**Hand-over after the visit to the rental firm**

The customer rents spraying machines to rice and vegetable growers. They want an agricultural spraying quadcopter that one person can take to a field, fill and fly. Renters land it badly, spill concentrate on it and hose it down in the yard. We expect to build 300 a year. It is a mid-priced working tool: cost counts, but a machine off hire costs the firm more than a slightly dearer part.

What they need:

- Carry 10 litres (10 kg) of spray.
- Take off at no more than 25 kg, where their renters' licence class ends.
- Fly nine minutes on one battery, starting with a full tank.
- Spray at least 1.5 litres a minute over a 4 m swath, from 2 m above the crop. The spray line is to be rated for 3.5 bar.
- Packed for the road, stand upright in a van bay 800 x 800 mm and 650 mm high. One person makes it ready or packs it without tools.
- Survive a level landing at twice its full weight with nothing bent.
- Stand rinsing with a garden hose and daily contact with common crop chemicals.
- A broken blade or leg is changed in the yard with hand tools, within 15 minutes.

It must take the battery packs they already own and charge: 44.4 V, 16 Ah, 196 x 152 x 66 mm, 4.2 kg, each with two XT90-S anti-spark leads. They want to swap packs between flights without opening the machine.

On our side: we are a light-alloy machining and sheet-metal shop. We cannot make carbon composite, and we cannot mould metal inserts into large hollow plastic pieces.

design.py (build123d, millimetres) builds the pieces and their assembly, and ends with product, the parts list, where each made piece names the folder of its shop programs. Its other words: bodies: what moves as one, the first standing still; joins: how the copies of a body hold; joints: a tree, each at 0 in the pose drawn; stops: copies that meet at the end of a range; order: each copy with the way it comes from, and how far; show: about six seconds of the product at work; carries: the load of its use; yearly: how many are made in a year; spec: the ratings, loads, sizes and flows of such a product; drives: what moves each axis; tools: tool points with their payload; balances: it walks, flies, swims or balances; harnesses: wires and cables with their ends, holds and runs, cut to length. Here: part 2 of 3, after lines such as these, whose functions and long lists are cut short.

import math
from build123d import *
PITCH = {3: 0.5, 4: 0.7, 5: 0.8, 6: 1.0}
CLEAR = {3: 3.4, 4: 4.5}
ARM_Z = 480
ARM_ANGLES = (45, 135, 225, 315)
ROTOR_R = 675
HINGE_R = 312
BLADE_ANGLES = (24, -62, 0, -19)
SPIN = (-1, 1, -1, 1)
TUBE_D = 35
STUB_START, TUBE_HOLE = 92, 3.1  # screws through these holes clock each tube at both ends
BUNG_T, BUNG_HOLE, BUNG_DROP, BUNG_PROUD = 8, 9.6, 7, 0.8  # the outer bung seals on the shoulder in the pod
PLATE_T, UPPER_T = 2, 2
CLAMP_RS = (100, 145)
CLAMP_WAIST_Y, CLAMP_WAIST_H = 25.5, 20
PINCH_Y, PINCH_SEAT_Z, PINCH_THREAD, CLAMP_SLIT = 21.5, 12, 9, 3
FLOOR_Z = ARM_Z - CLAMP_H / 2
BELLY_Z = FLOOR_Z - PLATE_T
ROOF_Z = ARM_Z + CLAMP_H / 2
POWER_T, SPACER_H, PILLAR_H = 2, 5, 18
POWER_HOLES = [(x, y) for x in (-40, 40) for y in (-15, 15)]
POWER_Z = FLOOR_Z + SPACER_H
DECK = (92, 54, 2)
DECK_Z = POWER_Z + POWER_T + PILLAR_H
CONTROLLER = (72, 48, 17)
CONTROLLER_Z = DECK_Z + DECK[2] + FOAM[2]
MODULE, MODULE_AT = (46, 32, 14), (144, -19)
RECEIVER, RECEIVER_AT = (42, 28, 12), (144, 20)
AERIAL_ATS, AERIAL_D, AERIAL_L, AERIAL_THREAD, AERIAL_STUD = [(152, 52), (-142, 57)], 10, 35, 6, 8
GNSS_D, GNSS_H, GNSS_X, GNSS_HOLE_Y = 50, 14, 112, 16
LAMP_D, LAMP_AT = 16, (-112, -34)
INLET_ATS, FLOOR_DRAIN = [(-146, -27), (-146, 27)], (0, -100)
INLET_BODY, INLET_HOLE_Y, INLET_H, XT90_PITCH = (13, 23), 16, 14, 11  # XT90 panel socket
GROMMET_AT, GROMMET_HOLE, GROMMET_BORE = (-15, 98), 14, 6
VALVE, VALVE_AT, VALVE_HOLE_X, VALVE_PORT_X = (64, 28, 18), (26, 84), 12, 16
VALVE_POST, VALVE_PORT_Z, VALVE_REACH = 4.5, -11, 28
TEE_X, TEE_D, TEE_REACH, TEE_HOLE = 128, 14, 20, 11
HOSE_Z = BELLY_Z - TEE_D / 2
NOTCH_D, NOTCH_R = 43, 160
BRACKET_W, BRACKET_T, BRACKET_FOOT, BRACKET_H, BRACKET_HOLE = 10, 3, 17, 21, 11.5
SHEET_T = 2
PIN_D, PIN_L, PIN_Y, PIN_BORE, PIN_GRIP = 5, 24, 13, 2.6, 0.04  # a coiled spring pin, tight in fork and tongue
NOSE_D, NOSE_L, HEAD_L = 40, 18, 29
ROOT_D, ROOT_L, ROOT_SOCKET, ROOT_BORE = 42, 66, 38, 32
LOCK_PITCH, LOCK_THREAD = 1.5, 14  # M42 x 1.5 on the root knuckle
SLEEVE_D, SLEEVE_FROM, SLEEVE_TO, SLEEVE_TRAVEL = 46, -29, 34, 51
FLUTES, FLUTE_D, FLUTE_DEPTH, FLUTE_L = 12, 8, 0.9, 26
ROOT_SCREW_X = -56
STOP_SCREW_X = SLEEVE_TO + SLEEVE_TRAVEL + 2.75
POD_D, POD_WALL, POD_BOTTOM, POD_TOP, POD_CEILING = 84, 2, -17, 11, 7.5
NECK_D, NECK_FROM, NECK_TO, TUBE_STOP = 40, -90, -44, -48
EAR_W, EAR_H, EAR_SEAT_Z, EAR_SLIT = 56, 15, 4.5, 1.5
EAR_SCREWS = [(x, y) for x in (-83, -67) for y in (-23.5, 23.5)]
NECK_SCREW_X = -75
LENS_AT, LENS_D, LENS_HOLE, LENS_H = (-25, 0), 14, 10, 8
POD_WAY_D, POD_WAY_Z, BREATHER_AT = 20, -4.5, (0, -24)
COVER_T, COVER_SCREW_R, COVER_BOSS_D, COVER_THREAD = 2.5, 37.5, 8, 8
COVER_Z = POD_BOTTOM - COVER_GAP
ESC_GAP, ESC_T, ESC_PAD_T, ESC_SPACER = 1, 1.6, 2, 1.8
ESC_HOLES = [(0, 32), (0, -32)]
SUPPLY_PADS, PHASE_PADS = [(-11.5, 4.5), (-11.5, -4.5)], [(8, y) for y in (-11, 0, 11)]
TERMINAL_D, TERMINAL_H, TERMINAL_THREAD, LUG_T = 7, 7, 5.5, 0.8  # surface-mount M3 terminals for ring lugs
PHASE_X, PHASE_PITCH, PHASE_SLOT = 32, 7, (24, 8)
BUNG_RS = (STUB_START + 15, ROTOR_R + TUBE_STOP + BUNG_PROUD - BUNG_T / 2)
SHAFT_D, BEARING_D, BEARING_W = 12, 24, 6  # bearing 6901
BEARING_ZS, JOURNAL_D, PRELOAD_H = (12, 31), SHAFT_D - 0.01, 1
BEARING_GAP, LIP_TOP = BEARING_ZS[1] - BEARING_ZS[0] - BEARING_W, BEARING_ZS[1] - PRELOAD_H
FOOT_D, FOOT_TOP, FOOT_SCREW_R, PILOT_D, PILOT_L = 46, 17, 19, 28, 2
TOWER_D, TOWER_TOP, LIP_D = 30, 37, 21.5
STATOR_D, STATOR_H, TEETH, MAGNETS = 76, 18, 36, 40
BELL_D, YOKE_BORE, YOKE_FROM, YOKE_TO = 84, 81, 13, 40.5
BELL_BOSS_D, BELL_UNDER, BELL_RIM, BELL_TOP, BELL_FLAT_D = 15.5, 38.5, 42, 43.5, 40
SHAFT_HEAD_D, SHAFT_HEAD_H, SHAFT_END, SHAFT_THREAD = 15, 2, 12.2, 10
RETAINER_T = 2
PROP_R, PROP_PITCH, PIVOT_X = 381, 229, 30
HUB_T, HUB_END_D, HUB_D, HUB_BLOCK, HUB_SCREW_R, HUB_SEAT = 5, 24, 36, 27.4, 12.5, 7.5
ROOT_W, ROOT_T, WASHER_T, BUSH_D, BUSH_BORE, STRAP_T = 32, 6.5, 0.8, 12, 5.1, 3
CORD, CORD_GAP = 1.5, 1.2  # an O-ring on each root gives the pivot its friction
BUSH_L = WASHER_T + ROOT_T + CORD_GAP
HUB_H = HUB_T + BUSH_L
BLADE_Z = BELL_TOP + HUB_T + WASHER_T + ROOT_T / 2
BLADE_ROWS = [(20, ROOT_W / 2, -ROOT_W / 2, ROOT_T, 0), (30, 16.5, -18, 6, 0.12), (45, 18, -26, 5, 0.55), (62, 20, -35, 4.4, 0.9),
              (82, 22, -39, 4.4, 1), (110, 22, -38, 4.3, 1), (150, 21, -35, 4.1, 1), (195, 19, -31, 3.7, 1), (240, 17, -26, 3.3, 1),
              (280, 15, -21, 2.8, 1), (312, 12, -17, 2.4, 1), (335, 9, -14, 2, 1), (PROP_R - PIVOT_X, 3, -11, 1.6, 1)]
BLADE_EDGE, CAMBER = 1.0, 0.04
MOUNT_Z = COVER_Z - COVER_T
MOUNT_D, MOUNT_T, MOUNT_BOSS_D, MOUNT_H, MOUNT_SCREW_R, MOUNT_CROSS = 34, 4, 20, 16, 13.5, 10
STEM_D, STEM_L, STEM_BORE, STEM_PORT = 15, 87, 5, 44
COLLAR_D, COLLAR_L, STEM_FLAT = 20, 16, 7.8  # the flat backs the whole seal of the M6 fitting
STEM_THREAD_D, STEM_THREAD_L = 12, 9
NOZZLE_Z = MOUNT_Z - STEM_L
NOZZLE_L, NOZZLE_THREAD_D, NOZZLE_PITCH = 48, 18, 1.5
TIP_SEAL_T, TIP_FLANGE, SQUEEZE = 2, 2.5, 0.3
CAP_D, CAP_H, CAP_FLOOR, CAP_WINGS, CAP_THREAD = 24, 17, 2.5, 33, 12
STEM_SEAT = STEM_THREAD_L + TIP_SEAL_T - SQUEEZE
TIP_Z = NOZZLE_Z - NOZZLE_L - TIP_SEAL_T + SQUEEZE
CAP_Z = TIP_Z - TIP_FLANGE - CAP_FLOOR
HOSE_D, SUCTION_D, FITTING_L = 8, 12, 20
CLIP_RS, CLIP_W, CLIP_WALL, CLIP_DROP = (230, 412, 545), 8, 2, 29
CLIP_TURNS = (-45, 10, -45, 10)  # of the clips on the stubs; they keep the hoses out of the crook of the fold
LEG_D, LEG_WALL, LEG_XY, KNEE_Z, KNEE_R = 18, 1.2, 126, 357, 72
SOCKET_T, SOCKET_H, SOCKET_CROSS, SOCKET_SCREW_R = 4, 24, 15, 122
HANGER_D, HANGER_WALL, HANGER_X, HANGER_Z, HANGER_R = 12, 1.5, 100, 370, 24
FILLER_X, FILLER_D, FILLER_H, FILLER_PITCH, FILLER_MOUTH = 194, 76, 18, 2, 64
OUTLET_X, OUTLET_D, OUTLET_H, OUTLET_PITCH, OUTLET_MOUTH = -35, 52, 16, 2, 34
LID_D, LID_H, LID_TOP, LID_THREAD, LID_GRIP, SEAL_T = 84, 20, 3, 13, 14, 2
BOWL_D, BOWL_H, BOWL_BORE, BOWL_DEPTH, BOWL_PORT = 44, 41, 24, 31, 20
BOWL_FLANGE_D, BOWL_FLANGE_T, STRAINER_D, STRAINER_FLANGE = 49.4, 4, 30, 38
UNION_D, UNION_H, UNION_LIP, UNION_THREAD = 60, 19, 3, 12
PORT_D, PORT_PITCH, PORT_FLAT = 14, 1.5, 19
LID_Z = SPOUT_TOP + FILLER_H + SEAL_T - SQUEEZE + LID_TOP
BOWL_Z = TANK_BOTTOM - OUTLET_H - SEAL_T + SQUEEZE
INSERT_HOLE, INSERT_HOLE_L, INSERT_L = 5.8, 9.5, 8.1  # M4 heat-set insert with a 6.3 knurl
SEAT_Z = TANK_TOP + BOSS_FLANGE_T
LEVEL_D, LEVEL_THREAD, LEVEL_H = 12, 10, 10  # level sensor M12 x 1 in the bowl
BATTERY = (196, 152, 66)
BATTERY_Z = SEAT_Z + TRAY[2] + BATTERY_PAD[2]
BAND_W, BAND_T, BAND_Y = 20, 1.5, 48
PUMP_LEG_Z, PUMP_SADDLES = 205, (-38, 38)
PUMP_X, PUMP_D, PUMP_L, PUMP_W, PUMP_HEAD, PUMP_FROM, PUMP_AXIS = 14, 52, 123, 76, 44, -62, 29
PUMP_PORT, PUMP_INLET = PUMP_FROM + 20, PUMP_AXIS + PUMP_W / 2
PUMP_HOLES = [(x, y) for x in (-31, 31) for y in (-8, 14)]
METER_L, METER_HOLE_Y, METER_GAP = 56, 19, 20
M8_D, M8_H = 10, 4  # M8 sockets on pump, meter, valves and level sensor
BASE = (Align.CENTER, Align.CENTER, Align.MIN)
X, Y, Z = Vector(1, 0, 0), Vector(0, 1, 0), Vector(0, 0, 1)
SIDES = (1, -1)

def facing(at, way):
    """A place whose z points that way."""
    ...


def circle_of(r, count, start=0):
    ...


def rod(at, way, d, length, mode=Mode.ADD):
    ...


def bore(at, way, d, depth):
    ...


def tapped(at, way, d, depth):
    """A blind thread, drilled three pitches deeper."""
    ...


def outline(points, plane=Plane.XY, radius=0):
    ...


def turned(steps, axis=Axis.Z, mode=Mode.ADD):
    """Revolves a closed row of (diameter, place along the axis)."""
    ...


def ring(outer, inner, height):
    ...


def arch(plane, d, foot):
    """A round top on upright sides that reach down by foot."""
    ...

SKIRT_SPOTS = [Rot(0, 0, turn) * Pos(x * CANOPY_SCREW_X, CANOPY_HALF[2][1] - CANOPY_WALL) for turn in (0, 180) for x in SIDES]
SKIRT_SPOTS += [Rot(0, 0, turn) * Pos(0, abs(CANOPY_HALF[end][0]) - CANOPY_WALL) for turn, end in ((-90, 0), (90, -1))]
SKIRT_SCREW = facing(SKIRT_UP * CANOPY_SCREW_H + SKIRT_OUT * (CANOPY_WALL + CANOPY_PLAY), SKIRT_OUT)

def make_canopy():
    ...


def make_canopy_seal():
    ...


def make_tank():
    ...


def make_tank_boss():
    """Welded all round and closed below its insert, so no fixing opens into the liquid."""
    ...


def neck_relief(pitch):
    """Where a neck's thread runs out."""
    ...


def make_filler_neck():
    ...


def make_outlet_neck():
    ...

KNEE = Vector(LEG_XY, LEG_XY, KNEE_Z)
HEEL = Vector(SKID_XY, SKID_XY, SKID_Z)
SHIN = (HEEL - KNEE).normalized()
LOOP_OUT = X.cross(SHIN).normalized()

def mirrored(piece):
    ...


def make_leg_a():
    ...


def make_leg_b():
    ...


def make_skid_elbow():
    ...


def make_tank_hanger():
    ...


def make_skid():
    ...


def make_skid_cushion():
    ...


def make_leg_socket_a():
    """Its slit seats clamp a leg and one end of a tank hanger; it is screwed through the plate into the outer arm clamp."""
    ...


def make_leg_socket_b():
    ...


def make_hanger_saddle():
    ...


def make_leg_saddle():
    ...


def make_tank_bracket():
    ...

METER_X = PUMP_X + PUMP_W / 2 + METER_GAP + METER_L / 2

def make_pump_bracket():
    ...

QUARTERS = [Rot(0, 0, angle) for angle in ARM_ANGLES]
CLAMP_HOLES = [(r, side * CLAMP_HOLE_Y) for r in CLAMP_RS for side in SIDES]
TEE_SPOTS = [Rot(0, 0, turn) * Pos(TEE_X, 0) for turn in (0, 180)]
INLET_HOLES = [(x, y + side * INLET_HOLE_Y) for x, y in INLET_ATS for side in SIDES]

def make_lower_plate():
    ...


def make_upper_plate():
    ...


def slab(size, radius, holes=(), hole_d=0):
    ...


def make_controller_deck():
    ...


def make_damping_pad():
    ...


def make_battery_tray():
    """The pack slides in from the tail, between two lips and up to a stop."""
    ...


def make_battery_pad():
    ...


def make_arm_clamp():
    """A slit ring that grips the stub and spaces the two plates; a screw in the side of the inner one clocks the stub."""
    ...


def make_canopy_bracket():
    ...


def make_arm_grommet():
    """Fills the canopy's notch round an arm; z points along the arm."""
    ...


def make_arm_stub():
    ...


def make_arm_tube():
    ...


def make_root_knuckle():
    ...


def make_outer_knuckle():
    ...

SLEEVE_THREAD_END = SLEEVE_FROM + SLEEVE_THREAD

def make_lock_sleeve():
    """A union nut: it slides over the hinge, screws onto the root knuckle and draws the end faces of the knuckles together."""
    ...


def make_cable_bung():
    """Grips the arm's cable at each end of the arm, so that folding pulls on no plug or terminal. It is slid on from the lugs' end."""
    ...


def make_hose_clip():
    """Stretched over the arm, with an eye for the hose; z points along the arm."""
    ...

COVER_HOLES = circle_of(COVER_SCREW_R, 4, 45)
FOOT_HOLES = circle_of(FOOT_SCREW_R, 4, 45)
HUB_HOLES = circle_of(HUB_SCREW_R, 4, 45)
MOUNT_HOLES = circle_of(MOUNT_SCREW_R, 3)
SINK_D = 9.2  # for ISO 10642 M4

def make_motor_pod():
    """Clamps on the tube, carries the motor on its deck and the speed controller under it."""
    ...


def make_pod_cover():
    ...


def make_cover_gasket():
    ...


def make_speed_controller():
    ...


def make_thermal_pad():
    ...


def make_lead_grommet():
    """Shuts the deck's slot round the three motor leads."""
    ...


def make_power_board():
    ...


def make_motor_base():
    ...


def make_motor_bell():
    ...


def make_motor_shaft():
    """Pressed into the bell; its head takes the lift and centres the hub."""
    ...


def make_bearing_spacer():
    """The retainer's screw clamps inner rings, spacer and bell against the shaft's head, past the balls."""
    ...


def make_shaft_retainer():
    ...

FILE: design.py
# ---------------------------------------------------------------- propeller

def hub_plan():
    with BuildSketch() as plan:
        SlotCenterToCenter(2 * PIVOT_X, HUB_END_D)
        Circle(HUB_D / 2)
        fillet([v for v in plan.vertices() if abs(v.X) < HUB_D / 2], 6)
    return plan.sketch


def make_blade_hub():
    """The block between the blades is their stop when they fold."""
    with BuildPart() as hub:
        extrude(hub_plan(), HUB_H, dir=Z)
        with Locations(Z * HUB_T), GridLocations(HUB_BLOCK + PIVOT_X, 0, 2, 1):
            Box(PIVOT_X, HUB_D, HUB_H, align=BASE, mode=Mode.SUBTRACT)
        Hole(SHAFT_HEAD_D / 2)
        with GridLocations(2 * PIVOT_X, 0, 2, 1):
            Hole(2.5)
        with Locations(Z * HUB_H), Locations(*HUB_HOLES):
            CounterBoreHole(CLEAR[3] / 2, 3, HUB_H - HUB_SEAT)
    return hub.part


def make_blade_clamp():
    with BuildPart() as clamp:
        with BuildSketch() as plan:
            Rectangle(2 * PIVOT_X, 14)
            with GridLocations(2 * PIVOT_X, 0, 2, 1):
                Circle(HUB_END_D / 2)
            fillet([v for v in plan.vertices() if abs(v.X) < PIVOT_X], 8)
        extrude(amount=STRAP_T)
        with GridLocations(2 * PIVOT_X, 0, 2, 1):
            Hole(BUSH_BORE / 2)
    return clamp.part


def make_blade_bush():
    """The screw clamps it solid between hub and clamp plate, and the blade turns on it."""
    return ring(BUSH_D, BUSH_BORE, BUSH_L)


def blade_lines(row):
    """Points along the camber line of a row from the leading edge back, each with half the thickness there."""
    x, lead, trail, thick, share = row
    slope = min(PROP_PITCH / (2 * math.pi * (x + PIVOT_X)), 0.34)
    points = []
    for s in (0, 0.04, 0.14, 0.3, 0.5, 0.7, 0.87, 1):
        y = lead + s * (trail - lead)
        foil = BLADE_EDGE + (thick - BLADE_EDGE) * 2.6 * math.sqrt(s) * (1 - s)
        points.append((Vector(x, y, share * (slope * y + CAMBER * (lead - trail) * 4 * s * (1 - s))), (thick + share * (foil - thick)) / 2))
    return points


def blade_section(row):
    upper, lower = ([p + Z * side * half for p, half in blade_lines(row)] for side in SIDES)
    with BuildLine() as line:
        for skin in (upper, lower):
            add(Edge.make_spline(skin, parameters=list(range(len(skin)))))
        Line(upper[0], lower[0])
        Line(upper[-1], lower[-1])
    return Face(line.wire())


def make_blade_ccw():
    """Blades are weighed, and paired within 0.2 g."""
    with BuildPart() as blade:
        loft([blade_section(row) for row in BLADE_ROWS])
        extrude(Rot(0, 0, 90) * arch(Plane.XY, ROOT_W, BLADE_ROWS[0][0]), ROOT_T / 2, both=True)
        bore(Z * -ROOT_T, Z, BUSH_D + 0.2, 2 * ROOT_T)
    return blade.part


def make_blade_cw():
    return mirrored(make_blade_ccw())


# ---------------------------------------------------------------- liquid circuit

def make_nozzle_mount():
    with BuildPart() as mount:
        turned([(STEM_D + 0.1, 0), (MOUNT_D, 0), (MOUNT_D, 0.5 - MOUNT_T), (MOUNT_D - 1, -MOUNT_T), (MOUNT_BOSS_D, -MOUNT_T),
                (MOUNT_BOSS_D, 1 - MOUNT_H), (MOUNT_BOSS_D - 2, -MOUNT_H), (STEM_D + 0.9, -MOUNT_H), (STEM_D + 0.1, 0.4 - MOUNT_H)])
        for at in MOUNT_HOLES:
            bore(at, -Z, 3, MOUNT_T)
        bore(Z * -MOUNT_CROSS, Y, CLEAR[3], MOUNT_D)
    return mount.part


STEM_END = -STEM_L - STEM_THREAD_L
COLLAR_TOP, COLLAR_FOOT, STEM_PORT_THREAD = COLLAR_L / 2 - STEM_PORT, -COLLAR_L / 2 - STEM_PORT, 8.5


def make_nozzle_stem():
    """The liquid enters at its side and runs down its bore."""
    with BuildPart() as stem:
        turned([(0, 0), (STEM_D - 1, 0), (STEM_D, -0.5), (STEM_D, COLLAR_TOP), (COLLAR_D, COLLAR_TOP), (COLLAR_D, COLLAR_FOOT),
                (STEM_D, COLLAR_FOOT), (STEM_D, -STEM_L), (STEM_THREAD_D - 1.6, -STEM_L), (STEM_THREAD_D - 1.6, -STEM_L - 2),
                (STEM_THREAD_D, -STEM_L - 2), (STEM_THREAD_D, STEM_END + 0.8), (STEM_THREAD_D - 1.6, STEM_END), (STEM_BORE, STEM_END),
                (STEM_BORE, 4 - STEM_PORT), (0, 4 - STEM_PORT)])
        with Locations((-STEM_FLAT - 2, 0, -STEM_PORT)):
            Box(4, COLLAR_D, COLLAR_L, mode=Mode.SUBTRACT)
        tapped((-STEM_FLAT, 0, -STEM_PORT), X, 6, STEM_PORT_THREAD)
        bore((0, -STEM_D, -MOUNT_CROSS), Y, 3, 2 * STEM_D)
    return stem.part


def cap_moulding():
    with BuildPart() as cap:
        with BuildSketch(Plane.XY.offset(4)):
            RectangleRounded(CAP_WINGS - 4, 2.4, 1)
        with BuildSketch(Plane.XY.offset(CAP_H)):
            RectangleRounded(CAP_WINGS, 3, 1)
        loft()
        turned([(0, 0), (CAP_D - 4, 0), (CAP_D - 1, 2), (CAP_D - 0.4, CAP_H), (0, CAP_H)])
        core = NOZZLE_THREAD_D - NOZZLE_PITCH
        turned([(0, 0), (10.4, 0), (10.5, CAP_FLOOR), (core - 0.3, CAP_FLOOR), (core, CAP_H), (0, CAP_H)], mode=Mode.SUBTRACT)
    return cap.part


def make_nozzle_cap():
    with BuildPart() as cap:
        add(cap_moulding())
        bore(Z * CAP_H, -Z, NOZZLE_THREAD_D, CAP_THREAD)
    return cap.part


def make_stem_gasket():
    return ring(STEM_THREAD_D - 1.2, STEM_BORE, TIP_SEAL_T)


def make_tip_gasket():
    return ring(15.5, 6, TIP_SEAL_T)


def make_filler_gasket():
    return ring(FILLER_D + 0.5, FILLER_D - 9, SEAL_T)


def make_outlet_gasket():
    return ring(BOWL_FLANGE_D, STRAINER_FLANGE + 0.4, SEAL_T)


LID_FLUTES = circle_of(LID_D / 2 + FLUTE_D / 2 - FLUTE_DEPTH, 18)
VENT_THREAD = 8


def make_filler_cap():
    with BuildPart() as cap:
        turned([(VENT_THREAD, 0), (LID_D - 2, 0), (LID_D, -1), (LID_D, -LID_H), (FILLER_D, -LID_H), (FILLER_D, LID_THREAD - LID_H),
                (FILLER_D + 1, LID_THREAD - LID_H), (FILLER_D + 1, -LID_TOP), (VENT_THREAD, -LID_TOP)])
        for at in LID_FLUTES:
            bore(at, -Z, FLUTE_D, LID_GRIP)
    return cap.part


BOWL_ROUND, BOWL_FLAT_L = 10, 21


def make_outlet_bowl():
    """The union nut holds it by its flange, so it points where it is set, and drops off with hose and sensor still on."""
    with BuildPart() as bowl:
        turned([(BOWL_BORE, 0), (BOWL_FLANGE_D, 0), (BOWL_FLANGE_D, -BOWL_FLANGE_T), (BOWL_D, -BOWL_FLANGE_T), (BOWL_D, -BOWL_H), (0, -BOWL_H),
                (0, -BOWL_DEPTH), (BOWL_BORE, -BOWL_DEPTH)])
        fillet(bowl.edges().filter_by(GeomType.CIRCLE).sort_by(Axis.Z)[0], BOWL_ROUND)
        with Locations(Z * -BOWL_PORT), PolarLocations(PORT_FLAT + 2, 2, 90, 180):
            Box(4, BOWL_D, BOWL_FLAT_L, mode=Mode.SUBTRACT)
        bore(Z * -BOWL_PORT, -X, PORT_D, BOWL_D)
        bore(Z * -BOWL_PORT, Y, LEVEL_D, BOWL_D)
    return bowl.part


UNION_BORE = BOWL_D + 0.4
UNION_FLUTES = circle_of(UNION_D / 2 + FLUTE_D / 2 - FLUTE_DEPTH, FLUTES)


def make_union_nut():
    relief = UNION_H - UNION_THREAD
    with BuildPart() as nut:
        turned([(UNION_BORE, 0), (UNION_D - 2, 0), (UNION_D, 1), (UNION_D, UNION_H), (OUTLET_D, UNION_H), (OUTLET_D, relief), (OUTLET_D + 0.5, relief),
                (OUTLET_D + 0.5, UNION_LIP), (UNION_BORE, UNION_LIP)])
        for at in UNION_FLUTES:
            bore(at, Z, FLUTE_D, LID_GRIP)
    return nut.part


# ---------------------------------------------------------------- bought parts

def hexagon(flats, low, high, mode=Mode.ADD):
    extrude(outline(circle_of(flats / math.sqrt(3), 6), Plane.XY.offset(low)), high - low, dir=Z, mode=mode)


def make_screw(name):
    standard, size = name.split(" M")
    d, length = map(int, size.split("x"))
    shank = [(0, -length), (0.76 * d, -length), (d, 0.12 * d - length)]
    with BuildPart() as screw:
        if standard == "ISO4762":
            head, top, key = 1.5 * d + 1, d, 0.8 * d
            turned([*shank, (d, 0), (head, 0), (head, 0.9 * top), (0.9 * head, top), (0, top)])
        elif standard == "ISO7380":
            head, top, key = 1.9 * d, 0.55 * d, 0.62 * d
            turned([*shank, (d, 0), (head, 0), (head, 0.15 * top), (0.9 * head, 0.42 * top), (0.42 * head, top), (0, top)])
        else:
            top, key = 0, 0.62 * d
            turned([*shank, (d, -0.62 * d), (2.24 * d, 0), (0, 0)])
        hexagon(key, top - 0.4 * d, top, Mode.SUBTRACT)
    return screw.part


def make_lock_nut(d):
    flats = 1.5 * d + 1
    with BuildPart() as nut:
        hexagon(flats, 0, 0.8 * d)
        Cylinder(0.45 * flats, d + 1, align=BASE)
        Hole(d / 2)
    return nut.part


def make_friction_ring():
    with BuildPart() as o_ring:
        Torus((BUSH_D + CORD) / 2, CORD / 2)
    return o_ring.part


def thin_nut(d, flats, height):
    with BuildPart() as nut:
        hexagon(flats, 0, height)
        Hole(d / 2)
    return nut.part


def make_pillar():
    with BuildPart() as pillar:
        hexagon(5.5, 0, PILLAR_H)
        Hole(1.5)
    return pillar.part


WINDING_Z = FOOT_TOP - 2.5


def make_stator():
    with BuildPart() as stator:
        with BuildSketch(Plane.XY.offset(FOOT_TOP)):
            Circle(STATOR_D / 2)
            Circle(TOWER_D / 2 + 0.02, mode=Mode.SUBTRACT)
            with PolarLocations(STATOR_D / 2, TEETH):
                Rectangle(3, 1.6, mode=Mode.SUBTRACT)
        extrude(amount=STATOR_H)
        top = 2 * FOOT_TOP + STATOR_H - WINDING_Z
        turned([(FOOT_D + 6, WINDING_Z), (STATOR_D - 6, WINDING_Z), (STATOR_D - 4, WINDING_Z + 1.5), (STATOR_D - 4, top - 1.5),
                (STATOR_D - 6, top), (FOOT_D + 6, top), (FOOT_D + 3, top - 1.5), (FOOT_D + 3, WINDING_Z + 1.5)])
    return stator.part


def make_magnet_ring():
    with BuildPart() as rotor:
        turned([(YOKE_BORE, YOKE_FROM), (BELL_D, YOKE_FROM), (BELL_D, YOKE_TO), (YOKE_BORE, YOKE_TO)])
        with BuildSketch(Plane.XY.offset(FOOT_TOP)), PolarLocations(STATOR_D / 2 + 0.5, MAGNETS):
            Rectangle(2.4, 5, align=(Align.MIN, Align.CENTER))
        extrude(amount=STATOR_H)
    return rotor.part


def make_nozzle_body():
    with BuildPart() as body:
        turned([(0, 0), (19, 0), (19, -14), (17, -16), (17, -32), (21, -33), (21, -36), (NOZZLE_THREAD_D, -36), (NOZZLE_THREAD_D, 1 - NOZZLE_L),
                (15.5, -NOZZLE_L), (0, -NOZZLE_L)])
        rod(Z * -20, -X, 14, 14)
        rod((-12, 0, -20), -X, 19, 9)
        bore(Vector(), -Z, STEM_THREAD_D, STEM_SEAT)
        bore(Vector(), -Z, 5, NOZZLE_L)
        bore(Z * -NOZZLE_L, Z, 10, 18)
    return body.part


def make_fan_tip():
    with BuildPart() as tip:
        turned([(5, 0), (15, 0), (15, -TIP_FLANGE), (10, -TIP_FLANGE), (10, -8), (8, -10), (1.2, -10), (1.2, -7), (5, -6)])
        extrude(outline([(-1, -10), (1, -10), (0, -8)], Plane.XZ), 6, both=True, mode=Mode.SUBTRACT)
    return tip.part


def make_fitting(hose, thread, length):
    """A straight push-in fitting; its thread points to -z."""
    with BuildPart() as fitting:
        hexagon(hose + 4, 0, 6)
        turned([(0, -length), (thread, -length), (thread, 6), (hose + 5, 6), (hose + 5, FITTING_L - 3), (hose + 2, FITTING_L - 3),
                (hose + 2, FITTING_L - 1.5), (hose + 6, FITTING_L - 1.5), (hose + 6, FITTING_L), (0, FITTING_L)])
        Hole(min(hose, thread) / 4)
    return fitting.part


def make_tee():
    with BuildPart() as tee:
        rod(Y * -TEE_REACH, Y, TEE_D - 0.4, 2 * TEE_REACH)
        rod(Vector(), -X, TEE_D - 1, TEE_REACH)
        with Locations((-8, 0, TEE_D / 2 - 2)):
            Box(16, 2 * TEE_HOLE + 9, 4)
        bore(Y * -TEE_REACH, Y, 5.5, 2 * TEE_REACH)
        bore(Vector(), -X, 5, TEE_REACH)
        with Locations((-TEE_HOLE, TEE_HOLE), (-TEE_HOLE, -TEE_HOLE)):
            Hole(CLEAR[3] / 2)
    return tee.part


# Mouths of the M8 sockets
VALVE_SOCKET = (-VALVE_PORT_X - 13 - M8_H, 0, -29)
PUMP_SOCKET = (12, PUMP_FROM + PUMP_L + M8_H, PUMP_AXIS)
METER_SOCKET = (0, 15 + M8_H, PUMP_AXIS + 6)


def make_valve_block():
    with BuildPart() as valves:
        with Locations(Z * (-VALVE_POST - VALVE[2])):
            add(slab(VALVE, 4))
        rod(Z * VALVE_PORT_Z, Y, TEE_D, VALVE_REACH)
        rod(VALVE_SOCKET, X, M8_D, 2 * M8_H)
        for side in SIDES:
            rod(X * side * VALVE_HOLE_X, -Z, 8, VALVE_POST)
            rod((side * VALVE_PORT_X, 0, -VALVE_POST), -Z, 26, VALVE[2] + 14)
            rod((side * VALVE_PORT_X, 0, VALVE_PORT_Z), -Y, TEE_D, VALVE_REACH)
        for side in SIDES:
            bore(X * side * VALVE_HOLE_X, -Z, 3, 6.5)
            bore((side * VALVE_PORT_X, 0, VALVE_PORT_Z), -Y, 5, VALVE_REACH)
        bore(Z * VALVE_PORT_Z, Y, 5, VALVE_REACH)
        bore((-VALVE_PORT_X - 4, 0, VALVE_PORT_Z), X, 6, 2 * VALVE_PORT_X + 8)
    return valves.part


PUMP_ROTOR_FROM = PUMP_FROM + PUMP_HEAD - 14


def make_pump():
    """Stands on z = 0 with its shaft along y; the head is at the low end."""
    with BuildPart() as pump:
        with BuildSketch(Plane.XZ.offset(-PUMP_FROM)), Locations((0, PUMP_AXIS)):
            RectangleRounded(PUMP_D, PUMP_D, 10)
        extrude(amount=-PUMP_HEAD)
        rod((0, PUMP_FROM, PUMP_AXIS), Y, PUMP_D - 8, PUMP_L)
        rod((0, PUMP_FROM + PUMP_L - 2, PUMP_AXIS), -Y, PUMP_D - 1, 38)
        for y in {y for _, y in PUMP_HOLES}:
            with Locations((0, y, 0)):
                Box(PUMP_W - 4, 10, 12, align=BASE)
        rod((0, PUMP_PORT, PUMP_AXIS), X, 16, PUMP_W / 2)
        rod((0, PUMP_PORT, PUMP_AXIS), Z, 19, PUMP_W / 2)
        rod(PUMP_SOCKET, -Y, M8_D, M8_H)
        bore((0, PUMP_PORT, PUMP_AXIS), X, 6, PUMP_W / 2)
        bore((0, PUMP_PORT, PUMP_AXIS - 5), Z, SUCTION_D / 2, PUMP_W)
        bore((0, PUMP_ROTOR_FROM - 0.1, PUMP_AXIS), Y, 20, 10.2)
        bore((0, PUMP_ROTOR_FROM, PUMP_AXIS), Y, 6.06, PUMP_L)
        bore((0, PUMP_ROTOR_FROM + 53, PUMP_AXIS), Y, 42, 26)
        for at in PUMP_HOLES:
            bore(at, Z, 4, 9)
    return pump.part


def make_pump_rotor():
    with BuildPart() as rotor:
        rod(Vector(), Y, 6, 92)
        rod(X * 1, Y, 16, 10)
        rod(Y * 54, Y, 40, 24)
    return rotor.part


def make_flow_meter():
    with BuildPart() as meter:
        rod((-METER_L / 2, 0, PUMP_AXIS), X, 15, METER_L)
        rod(Z * (PUMP_AXIS - 11), Z, 30, 24)
        rod(METER_SOCKET, -Y, M8_D, 2 * M8_H)
        for side in SIDES:
            rod(Y * side * METER_HOLE_Y, Z, 10, PUMP_AXIS)
            bore(Y * side * METER_HOLE_Y, Z, 3, 8)
        bore((-METER_L, 0, PUMP_AXIS), X, 6, 2 * METER_L)
    return meter.part


def make_strainer():
    """Its flange is caught between the bowl and the tank's neck."""
    with BuildPart() as strainer:
        turned([(BOWL_BORE - 0.2, -4), (BOWL_BORE - 0.2, 0), (STRAINER_FLANGE, 0), (STRAINER_FLANGE, 1.6), (STRAINER_D, 1.6), (STRAINER_D - 4, 20),
                (0, 20), (0, 19), (STRAINER_D - 6, 19), (STRAINER_D - 2, 1.6), (BOWL_BORE - 3, 1.6), (BOWL_BORE - 3, -4)])
        with Locations(Z * 10), PolarLocations(0, 3, angular_range=180):
            Box(2 * STRAINER_D, 5, 14, mode=Mode.SUBTRACT)
    return strainer.part


def round_part(*steps):
    with BuildPart() as piece:
        turned(steps)
    return piece.part


def case(size, radius, edge):
    with BuildPart() as piece:
        add(slab(size, radius))
        chamfer(piece.edges().group_by(Axis.Z)[-1], edge)
    return piece.part


# JST GH sockets: pins, middle of the mouth, way out
CONTROLLER_PORTS = {"board": (12, (CONTROLLER[0] / 2, 0, 5), X), "power": (5, (CONTROLLER[0] / 2, -15, 5), X), "radio": (3, (CONTROLLER[0] / 2, 15, 5), X),
                    "satellite": (6, (CONTROLLER[0] / 2, 0, 12), X), "lamp": (4, (-20, -CONTROLLER[1] / 2, 5), -Y)}


def make_flight_controller():
    with BuildPart() as controller:
        add(case(CONTROLLER, 4, 1))
        for pins, at, out in CONTROLLER_PORTS.values():
            with Locations(Plane(at, Z.cross(out), -out).location):
                Box(1.25 * pins + 1.4, 4.3, 3, align=BASE, mode=Mode.SUBTRACT)
    return controller.part


def make_gnss():
    with BuildPart() as gnss:
        turned([(0, 0), (GNSS_D, 0), (GNSS_D, GNSS_H - 5), (GNSS_D - 10, GNSS_H), (0, GNSS_H)])
        for side in SIDES:
            bore(Y * side * GNSS_HOLE_Y, Z, 3, 6)
    return gnss.part


def make_battery():
    with BuildPart() as battery:
        add(case(BATTERY, 6, 2))
        chamfer(battery.edges().group_by(Axis.Z)[0], 2)
    return battery.part


def make_battery_socket():
    """Its flange is bedded in sealant; the pins lie in a shroud, flush with its mouth."""
    with BuildPart() as socket:
        add(slab((*INLET_BODY, INLET_H), 2))
        with Locations(Z * PLATE_T):
            add(slab((INLET_BODY[0], 2 * INLET_HOLE_Y + 8, 4), 4, [(0, side * INLET_HOLE_Y) for side in SIDES], 3))
        add(slab((10, 21, 10), 1.5), mode=Mode.SUBTRACT)
        for side in SIDES:
            rod(Y * side * XT90_PITCH / 2, Z, 5, INLET_H)
    return socket.part


def make_battery_strap():
    high = BATTERY_Z + BATTERY[2] - SEAT_Z
    with BuildPart() as strap:
        with BuildSketch(Plane.XZ), Locations((0, high / 2)):
            RectangleRounded(BATTERY[0] + 2 * BAND_T, high + 2 * BAND_T, 2)
            Rectangle(BATTERY[0], high, mode=Mode.SUBTRACT)
        extrude(amount=BAND_W / 2, both=True)
    return strap.part


# ---------------------------------------------------------------- parts list

AL, HARD_AL, SHEET_AL = "aluminium 6061-T6", "aluminium 7075-T6", "aluminium 5052-H32"
LAMINATE, EPDM, NYLON = "phenolic laminate", "rubber EPDM", "PA6-GF30"
ANODISED, PAINTED, BLACK, RUBBER = "black anodised", "black paint", "black plastic", "black rubber"


def thread(male, d, start, end, pitch=None):
    return {"male": male, "d": d, "pitch": pitch or PITCH[d], "from": list(Vector(start)), "to": list(Vector(end))}


def holes(d, spots, start, end):
    return [thread(False, d, (*at, start), (*at, end)) for at in spots]


MADE = {
    "Lower plate": (make_lower_plate, HARD_AL, ANODISED),
    "Upper plate": (make_upper_plate, HARD_AL, ANODISED),
    "Controller deck": (make_controller_deck, LAMINATE, BLACK),
    "Battery tray": (make_battery_tray, SHEET_AL, ANODISED),
    "Battery pad": (make_battery_pad, EPDM, RUBBER),
    "Arm clamp": (make_arm_clamp, AL, ANODISED),
    "Canopy": (make_canopy, "ASA", "#f7980f plastic"),
    "Canopy bracket": (make_canopy_bracket, SHEET_AL, ANODISED),
    "Arm grommet": (make_arm_grommet, EPDM, RUBBER),
    "Damping pad": (make_damping_pad, "foam", "dark grey foam"),
    "Power board": (make_power_board, "FR4", BLACK),
    "Arm stub": (make_arm_stub, HARD_AL, ANODISED),
    "Arm tube": (make_arm_tube, HARD_AL, ANODISED),
    "Root knuckle": (make_root_knuckle, AL, ANODISED),
    "Outer knuckle": (make_outer_knuckle, AL, ANODISED),
    "Lock sleeve": (make_lock_sleeve, AL, ANODISED),
    "Hose clip": (make_hose_clip, EPDM, RUBBER),
    "Motor pod": (make_motor_pod, AL, ANODISED),
    "Pod cover": (make_pod_cover, NYLON, BLACK),
    "Speed controller": (make_speed_controller, "FR4", "green plastic"),
    "Thermal pad": (make_thermal_pad, "silicone", "grey rubber"),
    "Motor base": (make_motor_base, AL, ANODISED),
    "Motor bell": (make_motor_bell, HARD_AL, ANODISED),
    "Motor shaft": (make_motor_shaft, "stainless steel 303", "stainless steel"),
    "Shaft retainer": (make_shaft_retainer, "stainless steel 303", "stainless steel"),
    "Blade hub": (make_blade_hub, HARD_AL, ANODISED),
    "Blade clamp": (make_blade_clamp, HARD_AL, ANODISED),
    "Blade bush": (make_blade_bush, "stainless steel 303", "stainless steel"),
    "Blade CW": (make_blade_cw, NYLON, "#2b2e33 plastic"),
    "Blade CCW": (make_blade_ccw, NYLON, "#2b2e33 plastic"),
    "Nozzle mount": (make_nozzle_mount, AL, ANODISED),
    "Nozzle stem": (make_nozzle_stem, AL, ANODISED),
    "Nozzle cap": (make_nozzle_cap, "acetal (POM)", "#14a878 plastic"),
    "Tip gasket": (make_tip_gasket, "rubber FKM", RUBBER),
    "Leg socket A": (make_leg_socket_a, AL, ANODISED),
    "Leg socket B": (make_leg_socket_b, AL, ANODISED),
    "Leg A": (make_leg_a, AL, PAINTED),
    "Leg B": (make_leg_b, AL, PAINTED),
    "Skid elbow": (make_skid_elbow, "stainless steel 304", PAINTED),  # aluminium cracks at this radius
    "Skid": (make_skid, AL, PAINTED),
    "Skid cushion": (make_skid_cushion, EPDM, RUBBER),
    "Tank hanger": (make_tank_hanger, AL, PAINTED),
    "Hanger saddle": (make_hanger_saddle, "aluminium 6063-T6", ANODISED),
    "Leg saddle": (make_leg_saddle, "aluminium 6063-T6", ANODISED),
    "Tank bracket": (make_tank_bracket, SHEET_AL, ANODISED),
    "Pump bracket": (make_pump_bracket, SHEET_AL, ANODISED),
    "Tank": (make_tank, "HDPE", "#e4e9ee plastic"),
    "Tank boss": (make_tank_boss, "HDPE", "#e4e9ee plastic"),
    "Filler neck": (make_filler_neck, "HDPE", "#e4e9ee plastic"),
    "Outlet neck": (make_outlet_neck, "HDPE", "#e4e9ee plastic"),
    "Filler cap": (make_filler_cap, "PP", BLACK),
    "Filler gasket": (make_filler_gasket, "rubber FKM", RUBBER),
    "Outlet bowl": (make_outlet_bowl, "acetal (POM)", BLACK),
    "Outlet gasket": (make_outlet_gasket, "rubber FKM", RUBBER),
    "Cable bung": (make_cable_bung, EPDM, RUBBER),
    "Lead grommet": (make_lead_grommet, EPDM, RUBBER),
    "Stem gasket": (make_stem_gasket, "rubber FKM", RUBBER),
    "Bearing spacer": (make_bearing_spacer, "stainless steel 303", "stainless steel"),
    "Union nut": (make_union_nut, "acetal (POM)", BLACK),
    "Cover gasket": (make_cover_gasket, "foam", "black foam"),
    "Canopy seal": (make_canopy_seal, "foam", "black foam"),
}

THREADS = {
    "Root knuckle": [thread(True, ROOT_D, X * -NOSE_L, X * (-NOSE_L - LOCK_THREAD), LOCK_PITCH)],
    "Lock sleeve": [thread(False, ROOT_D, X * SLEEVE_FROM, X * SLEEVE_THREAD_END, LOCK_PITCH)],
    "Nozzle stem": [thread(True, STEM_THREAD_D, Z * STEM_END, Z * (-STEM_L - 2), 1)],
    "Nozzle cap": [thread(False, NOZZLE_THREAD_D, Z * CAP_H, Z * (CAP_H - CAP_THREAD), NOZZLE_PITCH)],
    "Filler neck": [thread(True, FILLER_D, Z * FILLER_H, Z * neck_relief(FILLER_PITCH), FILLER_PITCH)],
    "Outlet neck": [thread(True, OUTLET_D, Z * OUTLET_H, Z * neck_relief(OUTLET_PITCH), OUTLET_PITCH)],
    "Filler cap": [thread(False, FILLER_D, Z * -LID_H, Z * (LID_THREAD - LID_H), FILLER_PITCH)],
    "Union nut": [thread(False, OUTLET_D, Z * UNION_H, Z * (UNION_H - UNION_THREAD), OUTLET_PITCH)],
    "Nozzle body": [thread(False, STEM_THREAD_D, Vector(), Z * -STEM_SEAT, 1), thread(True, NOZZLE_THREAD_D, Z * -36, Z * -NOZZLE_L, NOZZLE_PITCH)],
    "Stem fitting": [thread(True, 6, Vector(), Z * -4)],
    "Bowl fitting": [thread(True, PORT_D, Vector(), Z * -8, PORT_PITCH)],
    "Vent": [thread(True, VENT_THREAD, Vector(), Z * -8, 1)],
    "Vent nut": [thread(False, VENT_THREAD, Vector(), Z * 4, 1)],
    "Level sensor": [thread(True, LEVEL_D, Vector(), Z * -LEVEL_THREAD, 1)],
    "Aerial": [thread(True, AERIAL_THREAD, Vector(), Z * AERIAL_STUD)],
    "Terminal": holes(3, [(0, 0)], TERMINAL_H, TERMINAL_H - TERMINAL_THREAD),
    "Pillar": holes(3, [(0, 0)], 0, PILLAR_H),
    "Tank insert": holes(4, [(0, 0)], 0, -INSERT_L),
    "Battery socket": holes(3, [(0, side * INLET_HOLE_Y) for side in SIDES], PLATE_T, PLATE_T + 4),
    "Satellite receiver": holes(3, [(0, side * GNSS_HOLE_Y) for side in SIDES], 0, 6),
    "Valve block": holes(3, [(side * VALVE_HOLE_X, 0) for side in SIDES], 0, -6.5),
    "Pump": holes(4, PUMP_HOLES, 0, 9),
    "Flow meter": holes(3, [(0, side * METER_HOLE_Y) for side in SIDES], 0, 8),
}

MOTOR_NAME = "frameless brushless outrunner motor, 36 teeth, 40 magnets, 100 rpm/V, 48 V 25 A"
PUMP_NAME = "diaphragm pump with brushless motor and controller, 48 V 60 W, 5 l/min, 3.5 bar, IP67, push-in ports 12 and 8 mm"
# Shape, catalogue name, finish, grams
BOUGHT = {
    "Stator": (make_stator, MOTOR_NAME, "copper", 340),
    "Magnet ring": (make_magnet_ring, MOTOR_NAME, "blackened steel", 135),
    "Bearing inner": (lambda: ring(15.8, SHAFT_D, BEARING_W), "BEARING 6901", "steel", 3),
    "Bearing outer": (lambda: ring(BEARING_D, 16.3, BEARING_W), "BEARING 6901", "steel", 8),
    "Preload washer": (lambda: ring(BEARING_D - 0.3, 20.5, PRELOAD_H), "wave washer for a 24 mm bearing, 40 N at a height of 1 mm", "stainless steel", 0.3),
    "Lower washer": (lambda: ring(HUB_END_D, BUSH_D + 0.1, WASHER_T), "PTFE thrust washer 12 x 24 x 0.8", "white plastic", 0.5),
    "Upper washer": (lambda: ring(HUB_END_D, 16, 1), "PTFE thrust washer 16 x 24 x 1", "white plastic", 0.4),
    "Friction ring": (make_friction_ring, "O-ring 12 x 1.5 FKM", RUBBER, 0.1),
    "Controller spacer": (lambda: ring(6, 3.2, ESC_SPACER), "nylon spacer 3.2 x 6 x 1.8", "white plastic", 0.1),
    "Terminal": (lambda: round_part((0, 0), (TERMINAL_D, 0), (TERMINAL_D, TERMINAL_H), (3, TERMINAL_H), (3, TERMINAL_H - TERMINAL_THREAD),
                                    (0, TERMINAL_H - TERMINAL_THREAD)), "surface-mount screw terminal M3, 50 A", "tin", 1.9),

    "Pod lens": (lambda: round_part((0, COVER_T), (LENS_HOLE - 0.2, COVER_T), (LENS_HOLE - 0.2, 0), (LENS_D, 0), (LENS_D - 1, 3 - LENS_H),
                                    (LENS_D - 6, -LENS_H), (0, -LENS_H)), "diffusing panel lens for a 10 mm hole", "white plastic", 1.4),
    "Breather": (lambda: round_part((0, 0), (10, 0), (10, 0.3), (0, 0.3)), "self-adhesive membrane vent 10 mm, IP67", "white plastic", 0.1),
    "Board spacer": (lambda: ring(7, 3.2, SPACER_H), "nylon spacer 3.2 x 7 x 5", "white plastic", 0.2),
    "Pillar": (make_pillar, "nylon hexagon pillar M3 x 18, tapped through", BLACK, 0.5),
    "Flight controller": (make_flight_controller, "spraying flight controller 5 V 3 W with gyroscopes, accelerometers and barometer", ANODISED, 87),
    "Power module": (lambda: case(MODULE, 3, 1), "power module, 12S in, 5 V 3 A out", ANODISED, 40),
    "Radio receiver": (lambda: case(RECEIVER, 3, 1), "2.4 GHz diversity receiver 5 V with two U.FL sockets", BLACK, 20),
    "Aerial": (lambda: round_part((0, AERIAL_STUD), (AERIAL_THREAD, AERIAL_STUD), (AERIAL_THREAD, 0), (AERIAL_D, 0), (AERIAL_D, -8), (AERIAL_D - 3, 1 - AERIAL_L),
                                  (AERIAL_D - 5, -AERIAL_L), (0, -AERIAL_L)), "2.4 GHz stub aerial, bulkhead M6 with seal and coax lead", BLACK, 6),
    "Aerial nut": (lambda: thin_nut(AERIAL_THREAD, 10, 3.2), "ISO4035 M6", "stainless steel", 1.4),
    "Satellite receiver": (make_gnss, "GNSS receiver with compass, 5 V", "white plastic", 45),
    "Status lamp": (lambda: round_part((0, -PLATE_T - 4), (LAMP_D - 6, -PLATE_T - 4), (LAMP_D, -PLATE_T - 1), (LAMP_D, 0), (24, 0), (24, 8), (0, 8)),
                    "LED status lamp module 5 V 0.5 W", "white plastic", 12),
    "Battery": (make_battery, "lithium-polymer battery pack 12S 44.4 V 16 Ah with protection, thermistor and two XT90-S anti-spark leads", "#a39d9f plastic", 4200),
    "Battery strap": (make_battery_strap, "hook-and-loop webbing strap 20 x 600", "black fabric", 14),
    "Battery socket": (make_battery_socket, "XT90E-M panel connector", "yellow plastic", 11),
    "Cable grommet": (lambda: round_part((GROMMET_BORE, -2), (GROMMET_HOLE, -2), (GROMMET_HOLE + 1.6, 0), (GROMMET_HOLE, 0),
                                         (GROMMET_HOLE, PLATE_T), (19, PLATE_T), (19, PLATE_T + 2), (GROMMET_BORE, PLATE_T + 2)),
                      "rubber sealing grommet 6 x 14 x 2", RUBBER, 1.5),
    "Pump": (make_pump, PUMP_NAME, BLACK, 320),
    "Pump rotor": (make_pump_rotor, PUMP_NAME, "steel", 70),
    "Flow meter": (make_flow_meter, "turbine flow meter 5 V, 0.3 to 6 l/min, with 8 mm push-in ports", BLACK, 45),
    "Valve block": (make_valve_block, "twin solenoid valve 48 V 2 x 5 W with 8 mm push-in ports", BLACK, 170),
    "Tee": (make_tee, "push-in tee 8 mm", BLACK, 14),
    "Stem fitting": (lambda: make_fitting(HOSE_D, 6, 4), "push-in fitting 8 mm x M6 with seal", BLACK, 7),
    "Bowl fitting": (lambda: make_fitting(SUCTION_D, PORT_D, 8), "push-in fitting 12 mm x M14 x 1.5 with seal", BLACK, 14),
    "Nozzle body": (make_nozzle_body, "nozzle body with anti-drip diaphragm valve", BLACK, 20),
    "Nozzle screen": (lambda: ring(9.8, 7, 17.8), "nozzle screen, 100 mesh", "stainless steel", 1),
    "Fan tip": (make_fan_tip, "flat fan spray tip 110-015", "#14a878 plastic", 1.5),
    "Strainer": (make_strainer, "suction strainer 30 mm, 50 mesh", "stainless steel", 6),
    "Vent": (lambda: round_part((3, -8), (VENT_THREAD, -8), (VENT_THREAD, 0), (15, 0), (15, 4), (11, 6), (3, 6)),
             "tank vent valve M8 x 1 with seal", "white plastic", 2),
    "Vent nut": (lambda: thin_nut(VENT_THREAD, 13, 4), "polypropylene counter nut M8 x 1", "white plastic", 0.4),
    "Level sensor": (lambda: round_part((0, LEVEL_H + M8_H), (M8_D, LEVEL_H + M8_H), (M8_D, LEVEL_H), (19, LEVEL_H), (19, 0), (LEVEL_D, 0),
                                        (LEVEL_D, -LEVEL_THREAD), (7, -LEVEL_THREAD), (0, -LEVEL_THREAD - 4)),
                     "optical liquid level sensor 5 V, M12 x 1 with seal", "white plastic", 8),
    "Tank insert": (lambda: round_part((4, 0), (INSERT_HOLE + 0.05, 0), (INSERT_HOLE + 0.05, -INSERT_L), (4, -INSERT_L)),
                    "knurled heat-set insert M4 x 8.1", "brass", 1.1),
    "Hinge pin": (lambda: round_part((PIN_BORE, 0), (PIN_D - 0.2, 0), (PIN_D + PIN_GRIP, 1), (PIN_D + PIN_GRIP, PIN_L - 1), (PIN_D - 0.2, PIN_L), (PIN_BORE, PIN_L)),
                  "heavy-duty stainless coiled pin ISO 8748, 5 x 24", "stainless steel", 2.8),
    "Elbow nut": (lambda: make_lock_nut(4), "ISO10511 M4", "stainless steel", 1),
    "Tee nut": (lambda: make_lock_nut(3), "ISO10511 M3", "stainless steel", 0.5),
}

MATERIALS = {"Friction ring": "rubber FKM", "Cable grommet": EPDM}

# All screws that run in metal are set with thread lock
SCREWS = {
    "Clamp screw": "ISO4762 M4x8", "Socket screw": "ISO4762 M4x12", "Socket heel screw": "ISO7380 M4x6", "Pinch screw": "ISO4762 M3x20",
    "Upper plate screw": "ISO4762 M4x8", "Bracket screw": "ISO7380 M3x5", "Canopy screw": "ISO7380 M3x5", "Board screw": "ISO7380 M3x16",
    "Deck screw": "ISO7380 M3x8", "Inlet screw": "ISO7380 M3x6", "Satellite screw": "ISO7380 M3x6", "Valve screw": "ISO7380 M3x8",
    "Tee screw": "ISO7380 M3x12", "Root screw": "ISO4762 M3x5", "Stop screw": "ISO4762 M3x5", "Ear screw": "ISO4762 M3x12",
    "Foot screw": "ISO10642 M4x8", "Controller screw": "ISO7380 M3x8", "Cover screw": "ISO7380 M3x10", "Retainer screw": "ISO7380 M4x10",
    "Hub screw": "ISO4762 M3x12", "Blade screw": "ISO7380 M5x16", "Mount screw": "ISO7380 M3x6", "Stem screw": "ISO7380 M3x12",
    "Leg screw": "ISO7380 M4x30", "Hanger screw": "ISO7380 M3x20", "Elbow screw": "ISO7380 M4x30", "Tank screw": "ISO7380 M4x10",
    "Saddle screw": "ISO7380 M3x8", "Pump screw": "ISO7380 M4x8", "Meter screw": "ISO7380 M3x8", "Stub screw": "ISO4762 M3x10",
    "Neck screw": "ISO7380 M3x5", "Terminal screw": "ISO7380 M3x5",
}

# ---------------------------------------------------------------- places

DOWN = Rot(180, 0, 0)
ALONG = Plane.YZ.location
ARMS = [Pos(0, 0, ARM_Z) * quarter for quarter in QUARTERS]
HINGES = [arm * Pos(HINGE_R, 0) for arm in ARMS]
PODS = [arm * Pos(ROTOR_R, 0) for arm in ARMS]
ROTORS = [pod * Rot(0, 0, blades - arm) for pod, blades, arm in zip(PODS, BLADE_ANGLES, ARM_ANGLES)]
PIVOTS = [rotor * Rot(0, 0, turn) * Pos(PIVOT_X, 0, BLADE_Z) for rotor in ROTORS for turn in (0, 180)]
CLIPS = [arm * Pos(r, 0) * Rot(turn if r < HINGE_R else 0, 0, 0) for arm, turn in zip(ARMS, CLIP_TURNS) for r in CLIP_RS]
SOCKETS = [Pos(0, 0, BELLY_Z) * quarter for quarter in QUARTERS]
HANDS = (1, -1, 1, -1)
HALVES = [Rot(0, 0, 0), Rot(0, 0, 180)]
ELBOWS = [Plane(*(Vector(v.X * i, v.Y * j, v.Z) for v in (HEEL, -SHIN - X, LOOP_OUT))).location for i, j in ((1, 1), (-1, 1), (-1, -1), (1, -1))]
HANGS = [half * Pos(0, LEG_XY + HANGER_D / 2, SEAT_Z) for half in HALVES]
ON_LEG = KNEE + SHIN * ((PUMP_LEG_Z - KNEE_Z) / SHIN.Z)
PUMP_BACK = Plane((-ON_LEG.X, ON_LEG.Y, ON_LEG.Z), X, -LOOP_OUT).location * Pos(0, 0, LEG_D / 2)
PUMP = PUMP_BACK * Pos(PUMP_X, 0, SHEET_T)
METER = PUMP_BACK * Pos(METER_X, PUMP_PORT, SHEET_T)
VALVES = Pos(*VALVE_AT, BELLY_Z)
TEES = [Pos(0, 0, HOSE_Z) * spot for spot in TEE_SPOTS]
BOWL = Pos(OUTLET_X, 0, BOWL_Z)
LID = Pos(FILLER_X, 0, LID_Z)
FLOOR, BELLY = Pos(0, 0, FLOOR_Z), Pos(0, 0, BELLY_Z)
ESC_Z = POD_CEILING - ESC_SPACER
TERMINALS = [Pos(0, 0, ESC_Z) * DOWN * Pos(*at, ESC_T) for at in SUPPLY_PADS + PHASE_PADS]


def handed(at, hand):
    return at[0], hand * at[1], at[2]


if __name__ == "__main__":
    P = {name: row[0]() for name, row in (MADE | BOUGHT).items()} | {name: make_screw(size) for name, size in SCREWS.items()}
    assembly = Compound(children=[
        BELLY * P["Lower plate"],  # Lower plate-1
        Pos(0, 0, ROOF_Z) * P["Upper plate"],  # Upper plate-1
        *[a * Pos(r, 0) * P["Arm clamp"] for a in ARMS for r in CLAMP_RS],  # Arm clamp
        *[a * Pos(r, PINCH_Y, PINCH_SEAT_Z) * P["Pinch screw"] for a in ARMS for r in CLAMP_RS],  # Pinch screw
        *[s * Pos(at) * DOWN * P["Clamp screw"] for s in SOCKETS for at in CLAMP_HOLES[:2]],  # Clamp screw
        *[q * Pos(*at, ROOF_Z + UPPER_T) * P["Upper plate screw"] for q in QUARTERS for at in CLAMP_HOLES],  # Upper plate screw
        FLOOR * P["Canopy"],  # Canopy-1
        FLOOR * P["Canopy seal"],  # Canopy seal-1
        *[FLOOR * s * HALVES[1] * P["Canopy bracket"] for s in SKIRT_SPOTS],  # Canopy bracket
        *[BELLY * s * Pos(0, -BRACKET_HOLE) * DOWN * P["Bracket screw"] for s in SKIRT_SPOTS],  # Bracket screw
        *[FLOOR * s * SKIRT_SCREW * P["Canopy screw"] for s in SKIRT_SPOTS],  # Canopy screw
        *[a * Pos(NOTCH_R - 5, 0) * ALONG * P["Arm grommet"] for a in ARMS],  # Arm grommet
        Pos(0, 0, POWER_Z) * P["Power board"],  # Power board-1
        *[FLOOR * Pos(at) * P["Board spacer"] for at in POWER_HOLES],  # Board spacer
        *[BELLY * Pos(at) * DOWN * P["Board screw"] for at in POWER_HOLES],  # Board screw
        *[Pos(*at, POWER_Z + POWER_T) * P["Pillar"] for at in POWER_HOLES],  # Pillar
        Pos(0, 0, DECK_Z) * P["Controller deck"],  # Controller deck-1
        *[Pos(*at, DECK_Z + DECK[2]) * P["Deck screw"] for at in POWER_HOLES],  # Deck screw
        Pos(0, 0, DECK_Z + DECK[2]) * P["Damping pad"],  # Damping pad-1
        Pos(0, 0, CONTROLLER_Z) * P["Flight controller"],  # Flight controller-1
        FLOOR * Pos(MODULE_AT) * P["Power module"],  # Power module-1
        FLOOR * Pos(RECEIVER_AT) * P["Radio receiver"],  # Radio receiver-1
        *[BELLY * Pos(at) * P["Aerial"] for at in AERIAL_ATS],  # Aerial
        *[FLOOR * Pos(at) * P["Aerial nut"] for at in AERIAL_ATS],  # Aerial nut
        FLOOR * Pos(LAMP_AT) * P["Status lamp"],  # Status lamp-1
        Pos(GNSS_X, 0, ROOF_Z + UPPER_T) * P["Satellite receiver"],  # Satellite receiver-1
        *[Pos(GNSS_X, side * GNSS_HOLE_Y, ROOF_Z) * DOWN * P["Satellite screw"] for side in SIDES],  # Satellite screw
        *[BELLY * Pos(at) * P["Battery socket"] for at in INLET_ATS],  # Battery socket
        *[BELLY * Pos(at) * DOWN * P["Inlet screw"] for at in INLET_HOLES],  # Inlet screw
        BELLY * Pos(GROMMET_AT) * P["Cable grommet"],  # Cable grommet-1
        *[a * Pos(STUB_START, 0) * P["Arm stub"] for a in ARMS],  # Arm stub
        *[a * facing((CLAMP_RS[0], -CLAMP_WAIST_Y), -Y) * P["Stub screw"] for a in ARMS],  # Stub screw
        *[h * P["Root knuckle"] for h in HINGES],  # Root knuckle
        *[h * facing((ROOT_SCREW_X, 0, side * ROOT_D / 2), Z * side) * P["Root screw"] for h in HINGES for side in SIDES],  # Root screw
        *[h * Pos(0, PIN_Y, -PIN_L / 2) * P["Hinge pin"] for h in HINGES],  # Hinge pin
        *[h * P["Outer knuckle"] for h in HINGES],  # Outer knuckle
        *[h * Pos(HEAD_L, 0) * P["Arm tube"] for h in HINGES],  # Arm tube
        *[h * facing((STOP_SCREW_X, 0, side * TUBE_D / 2), Z * side) * P["Stop screw"] for h in HINGES for side in SIDES],  # Stop screw
        *[h * P["Lock sleeve"] for h in HINGES],  # Lock sleeve
        *[c * ALONG * P["Hose clip"] for c in CLIPS],  # Hose clip
        *[a * Pos(r - BUNG_T / 2, 0) * ALONG * P["Cable bung"] for a in ARMS for r in BUNG_RS],  # Cable bung
        *[p * P["Motor pod"] for p in PODS],  # Motor pod
        *[p * Pos(*at, EAR_SEAT_Z) * P["Ear screw"] for p in PODS for at in EAR_SCREWS],  # Ear screw
        *[p * Pos(NECK_SCREW_X, 0, NECK_D / 2) * P["Neck screw"] for p in PODS],  # Neck screw
        *[p * Pos(0, 0, ESC_Z) * P["Thermal pad"] for p in PODS],  # Thermal pad
        *[p * Pos(PHASE_X, 0, POD_CEILING) * Rot(0, 0, 90) * P["Lead grommet"] for p in PODS],  # Lead grommet
        *[p * Pos(0, 0, ESC_Z) * DOWN * P["Speed controller"] for p in PODS],  # Speed controller
        *[p * Pos(*at, ESC_Z) * P["Controller spacer"] for p in PODS for at in ESC_HOLES],  # Controller spacer
        *[p * Pos(*at, ESC_Z - ESC_T) * DOWN * P["Controller screw"] for p in PODS for at in ESC_HOLES],  # Controller screw
        *[p * t * P["Terminal"] for p in PODS for t in TERMINALS],  # Terminal
        *[p * t * Pos(0, 0, TERMINAL_H + LUG_T) * P["Terminal screw"] for p in PODS for t in TERMINALS],  # Terminal screw
        *[p * Pos(0, 0, COVER_Z) * P["Pod cover"] for p in PODS],  # Pod cover
        *[p * Pos(0, 0, COVER_Z) * P["Cover gasket"] for p in PODS],  # Cover gasket
        *[p * Pos(*BREATHER_AT, COVER_Z) * P["Breather"] for p in PODS],  # Breather
        *[p * Pos(*LENS_AT, MOUNT_Z) * P["Pod lens"] for p in PODS],  # Pod lens
        *[p * Pos(*at, MOUNT_Z) * DOWN * P["Cover screw"] for p in PODS for at in COVER_HOLES],  # Cover screw
        *[p * P["Motor base"] for p in PODS],  # Motor base
        *[p * Pos(*at, POD_CEILING + (SINK_D - 8.96) / 2) * DOWN * P["Foot screw"] for p in PODS for at in FOOT_HOLES],  # Foot screw
        *[p * P["Stator"] for p in PODS],  # Stator
        *[p * Pos(0, 0, z) * P["Bearing outer"] for p in PODS for z in BEARING_ZS],  # Bearing outer
        *[r * Pos(0, 0, z) * P["Bearing inner"] for r in ROTORS for z in BEARING_ZS],  # Bearing inner
        *[p * Pos(0, 0, LIP_TOP) * P["Preload washer"] for p in PODS],  # Preload washer
        *[r * Pos(0, 0, BEARING_ZS[1] - BEARING_GAP) * P["Bearing spacer"] for r in ROTORS],  # Bearing spacer
        *[r * P["Magnet ring"] for r in ROTORS],  # Magnet ring
        *[r * P["Motor bell"] for r in ROTORS],  # Motor bell
        *[r * P["Motor shaft"] for r in ROTORS],  # Motor shaft
        *[r * Pos(0, 0, BEARING_ZS[0] - RETAINER_T) * P["Shaft retainer"] for r in ROTORS],  # Shaft retainer
        *[r * Pos(0, 0, BEARING_ZS[0] - RETAINER_T) * DOWN * P["Retainer screw"] for r in ROTORS],  # Retainer screw
        *[r * Pos(0, 0, BELL_TOP) * P["Blade hub"] for r in ROTORS],  # Blade hub
        *[r * Pos(*at, BELL_TOP + HUB_SEAT) * P["Hub screw"] for r in ROTORS for at in HUB_HOLES],  # Hub screw
        *[r * Pos(0, 0, BELL_TOP + HUB_H) * P["Blade clamp"] for r in ROTORS],  # Blade clamp
        *[p * P["Blade CW"] for n, p in enumerate(PIVOTS) if SPIN[n // 2] < 0],  # Blade CW
        *[p * P["Blade CCW"] for n, p in enumerate(PIVOTS) if SPIN[n // 2] > 0],  # Blade CCW
        *[p * Pos(0, 0, -ROOT_T / 2 - WASHER_T) * P["Blade bush"] for p in PIVOTS],  # Blade bush
        *[p * Pos(0, 0, -ROOT_T / 2 - WASHER_T) * P["Lower washer"] for p in PIVOTS],  # Lower washer
        *[p * Pos(0, 0, ROOT_T / 2) * P["Upper washer"] for p in PIVOTS],  # Upper washer
        *[p * Pos(0, 0, (ROOT_T + CORD_GAP) / 2) * P["Friction ring"] for p in PIVOTS],  # Friction ring
        *[p * Pos(0, 0, ROOT_T / 2 + CORD_GAP + STRAP_T) * P["Blade screw"] for p in PIVOTS],  # Blade screw
        *[p * Pos(0, 0, MOUNT_Z) * P["Nozzle mount"] for p in PODS],  # Nozzle mount
        *[p * Pos(*at, COVER_Z) * P["Mount screw"] for p in PODS for at in MOUNT_HOLES],  # Mount screw
        *[p * Pos(0, 0, MOUNT_Z) * P["Nozzle stem"] for p in PODS],  # Nozzle stem
        *[p * facing((0, MOUNT_BOSS_D / 2, MOUNT_Z - MOUNT_CROSS), Y) * P["Stem screw"] for p in PODS],  # Stem screw
        *[p * facing((-STEM_FLAT, 0, MOUNT_Z - STEM_PORT), -X) * P["Stem fitting"] for p in PODS],  # Stem fitting
        *[p * Pos(0, 0, NOZZLE_Z) * P["Nozzle body"] for p in PODS],  # Nozzle body
        *[p * Pos(0, 0, NOZZLE_Z - STEM_SEAT) * P["Stem gasket"] for p in PODS],  # Stem gasket
        *[p * Pos(0, 0, NOZZLE_Z - NOZZLE_L + 0.2) * P["Nozzle screen"] for p in PODS],  # Nozzle screen
        *[p * Pos(0, 0, TIP_Z) * P["Tip gasket"] for p in PODS],  # Tip gasket
        *[p * Pos(0, 0, TIP_Z) * Rot(0, 0, -angle) * P["Fan tip"] for p, angle in zip(PODS, ARM_ANGLES)],  # Fan tip
        *[p * Pos(0, 0, CAP_Z) * Rot(0, 0, -angle) * P["Nozzle cap"] for p, angle in zip(PODS, ARM_ANGLES)],  # Nozzle cap
        *[s * P["Leg socket A"] for s in SOCKETS[0::2]],  # Leg socket A
        *[s * P["Leg socket B"] for s in SOCKETS[1::2]],  # Leg socket B
        *[s * Pos(*at, -SOCKET_T) * DOWN * P["Socket screw"] for s in SOCKETS for at in CLAMP_HOLES[2:]],  # Socket screw
        *[s * Pos(SOCKET_SCREW_R, 0, PLATE_T) * P["Socket heel screw"] for s in SOCKETS],  # Socket heel screw
        *[half * P["Leg A"] for half in HALVES],  # Leg A
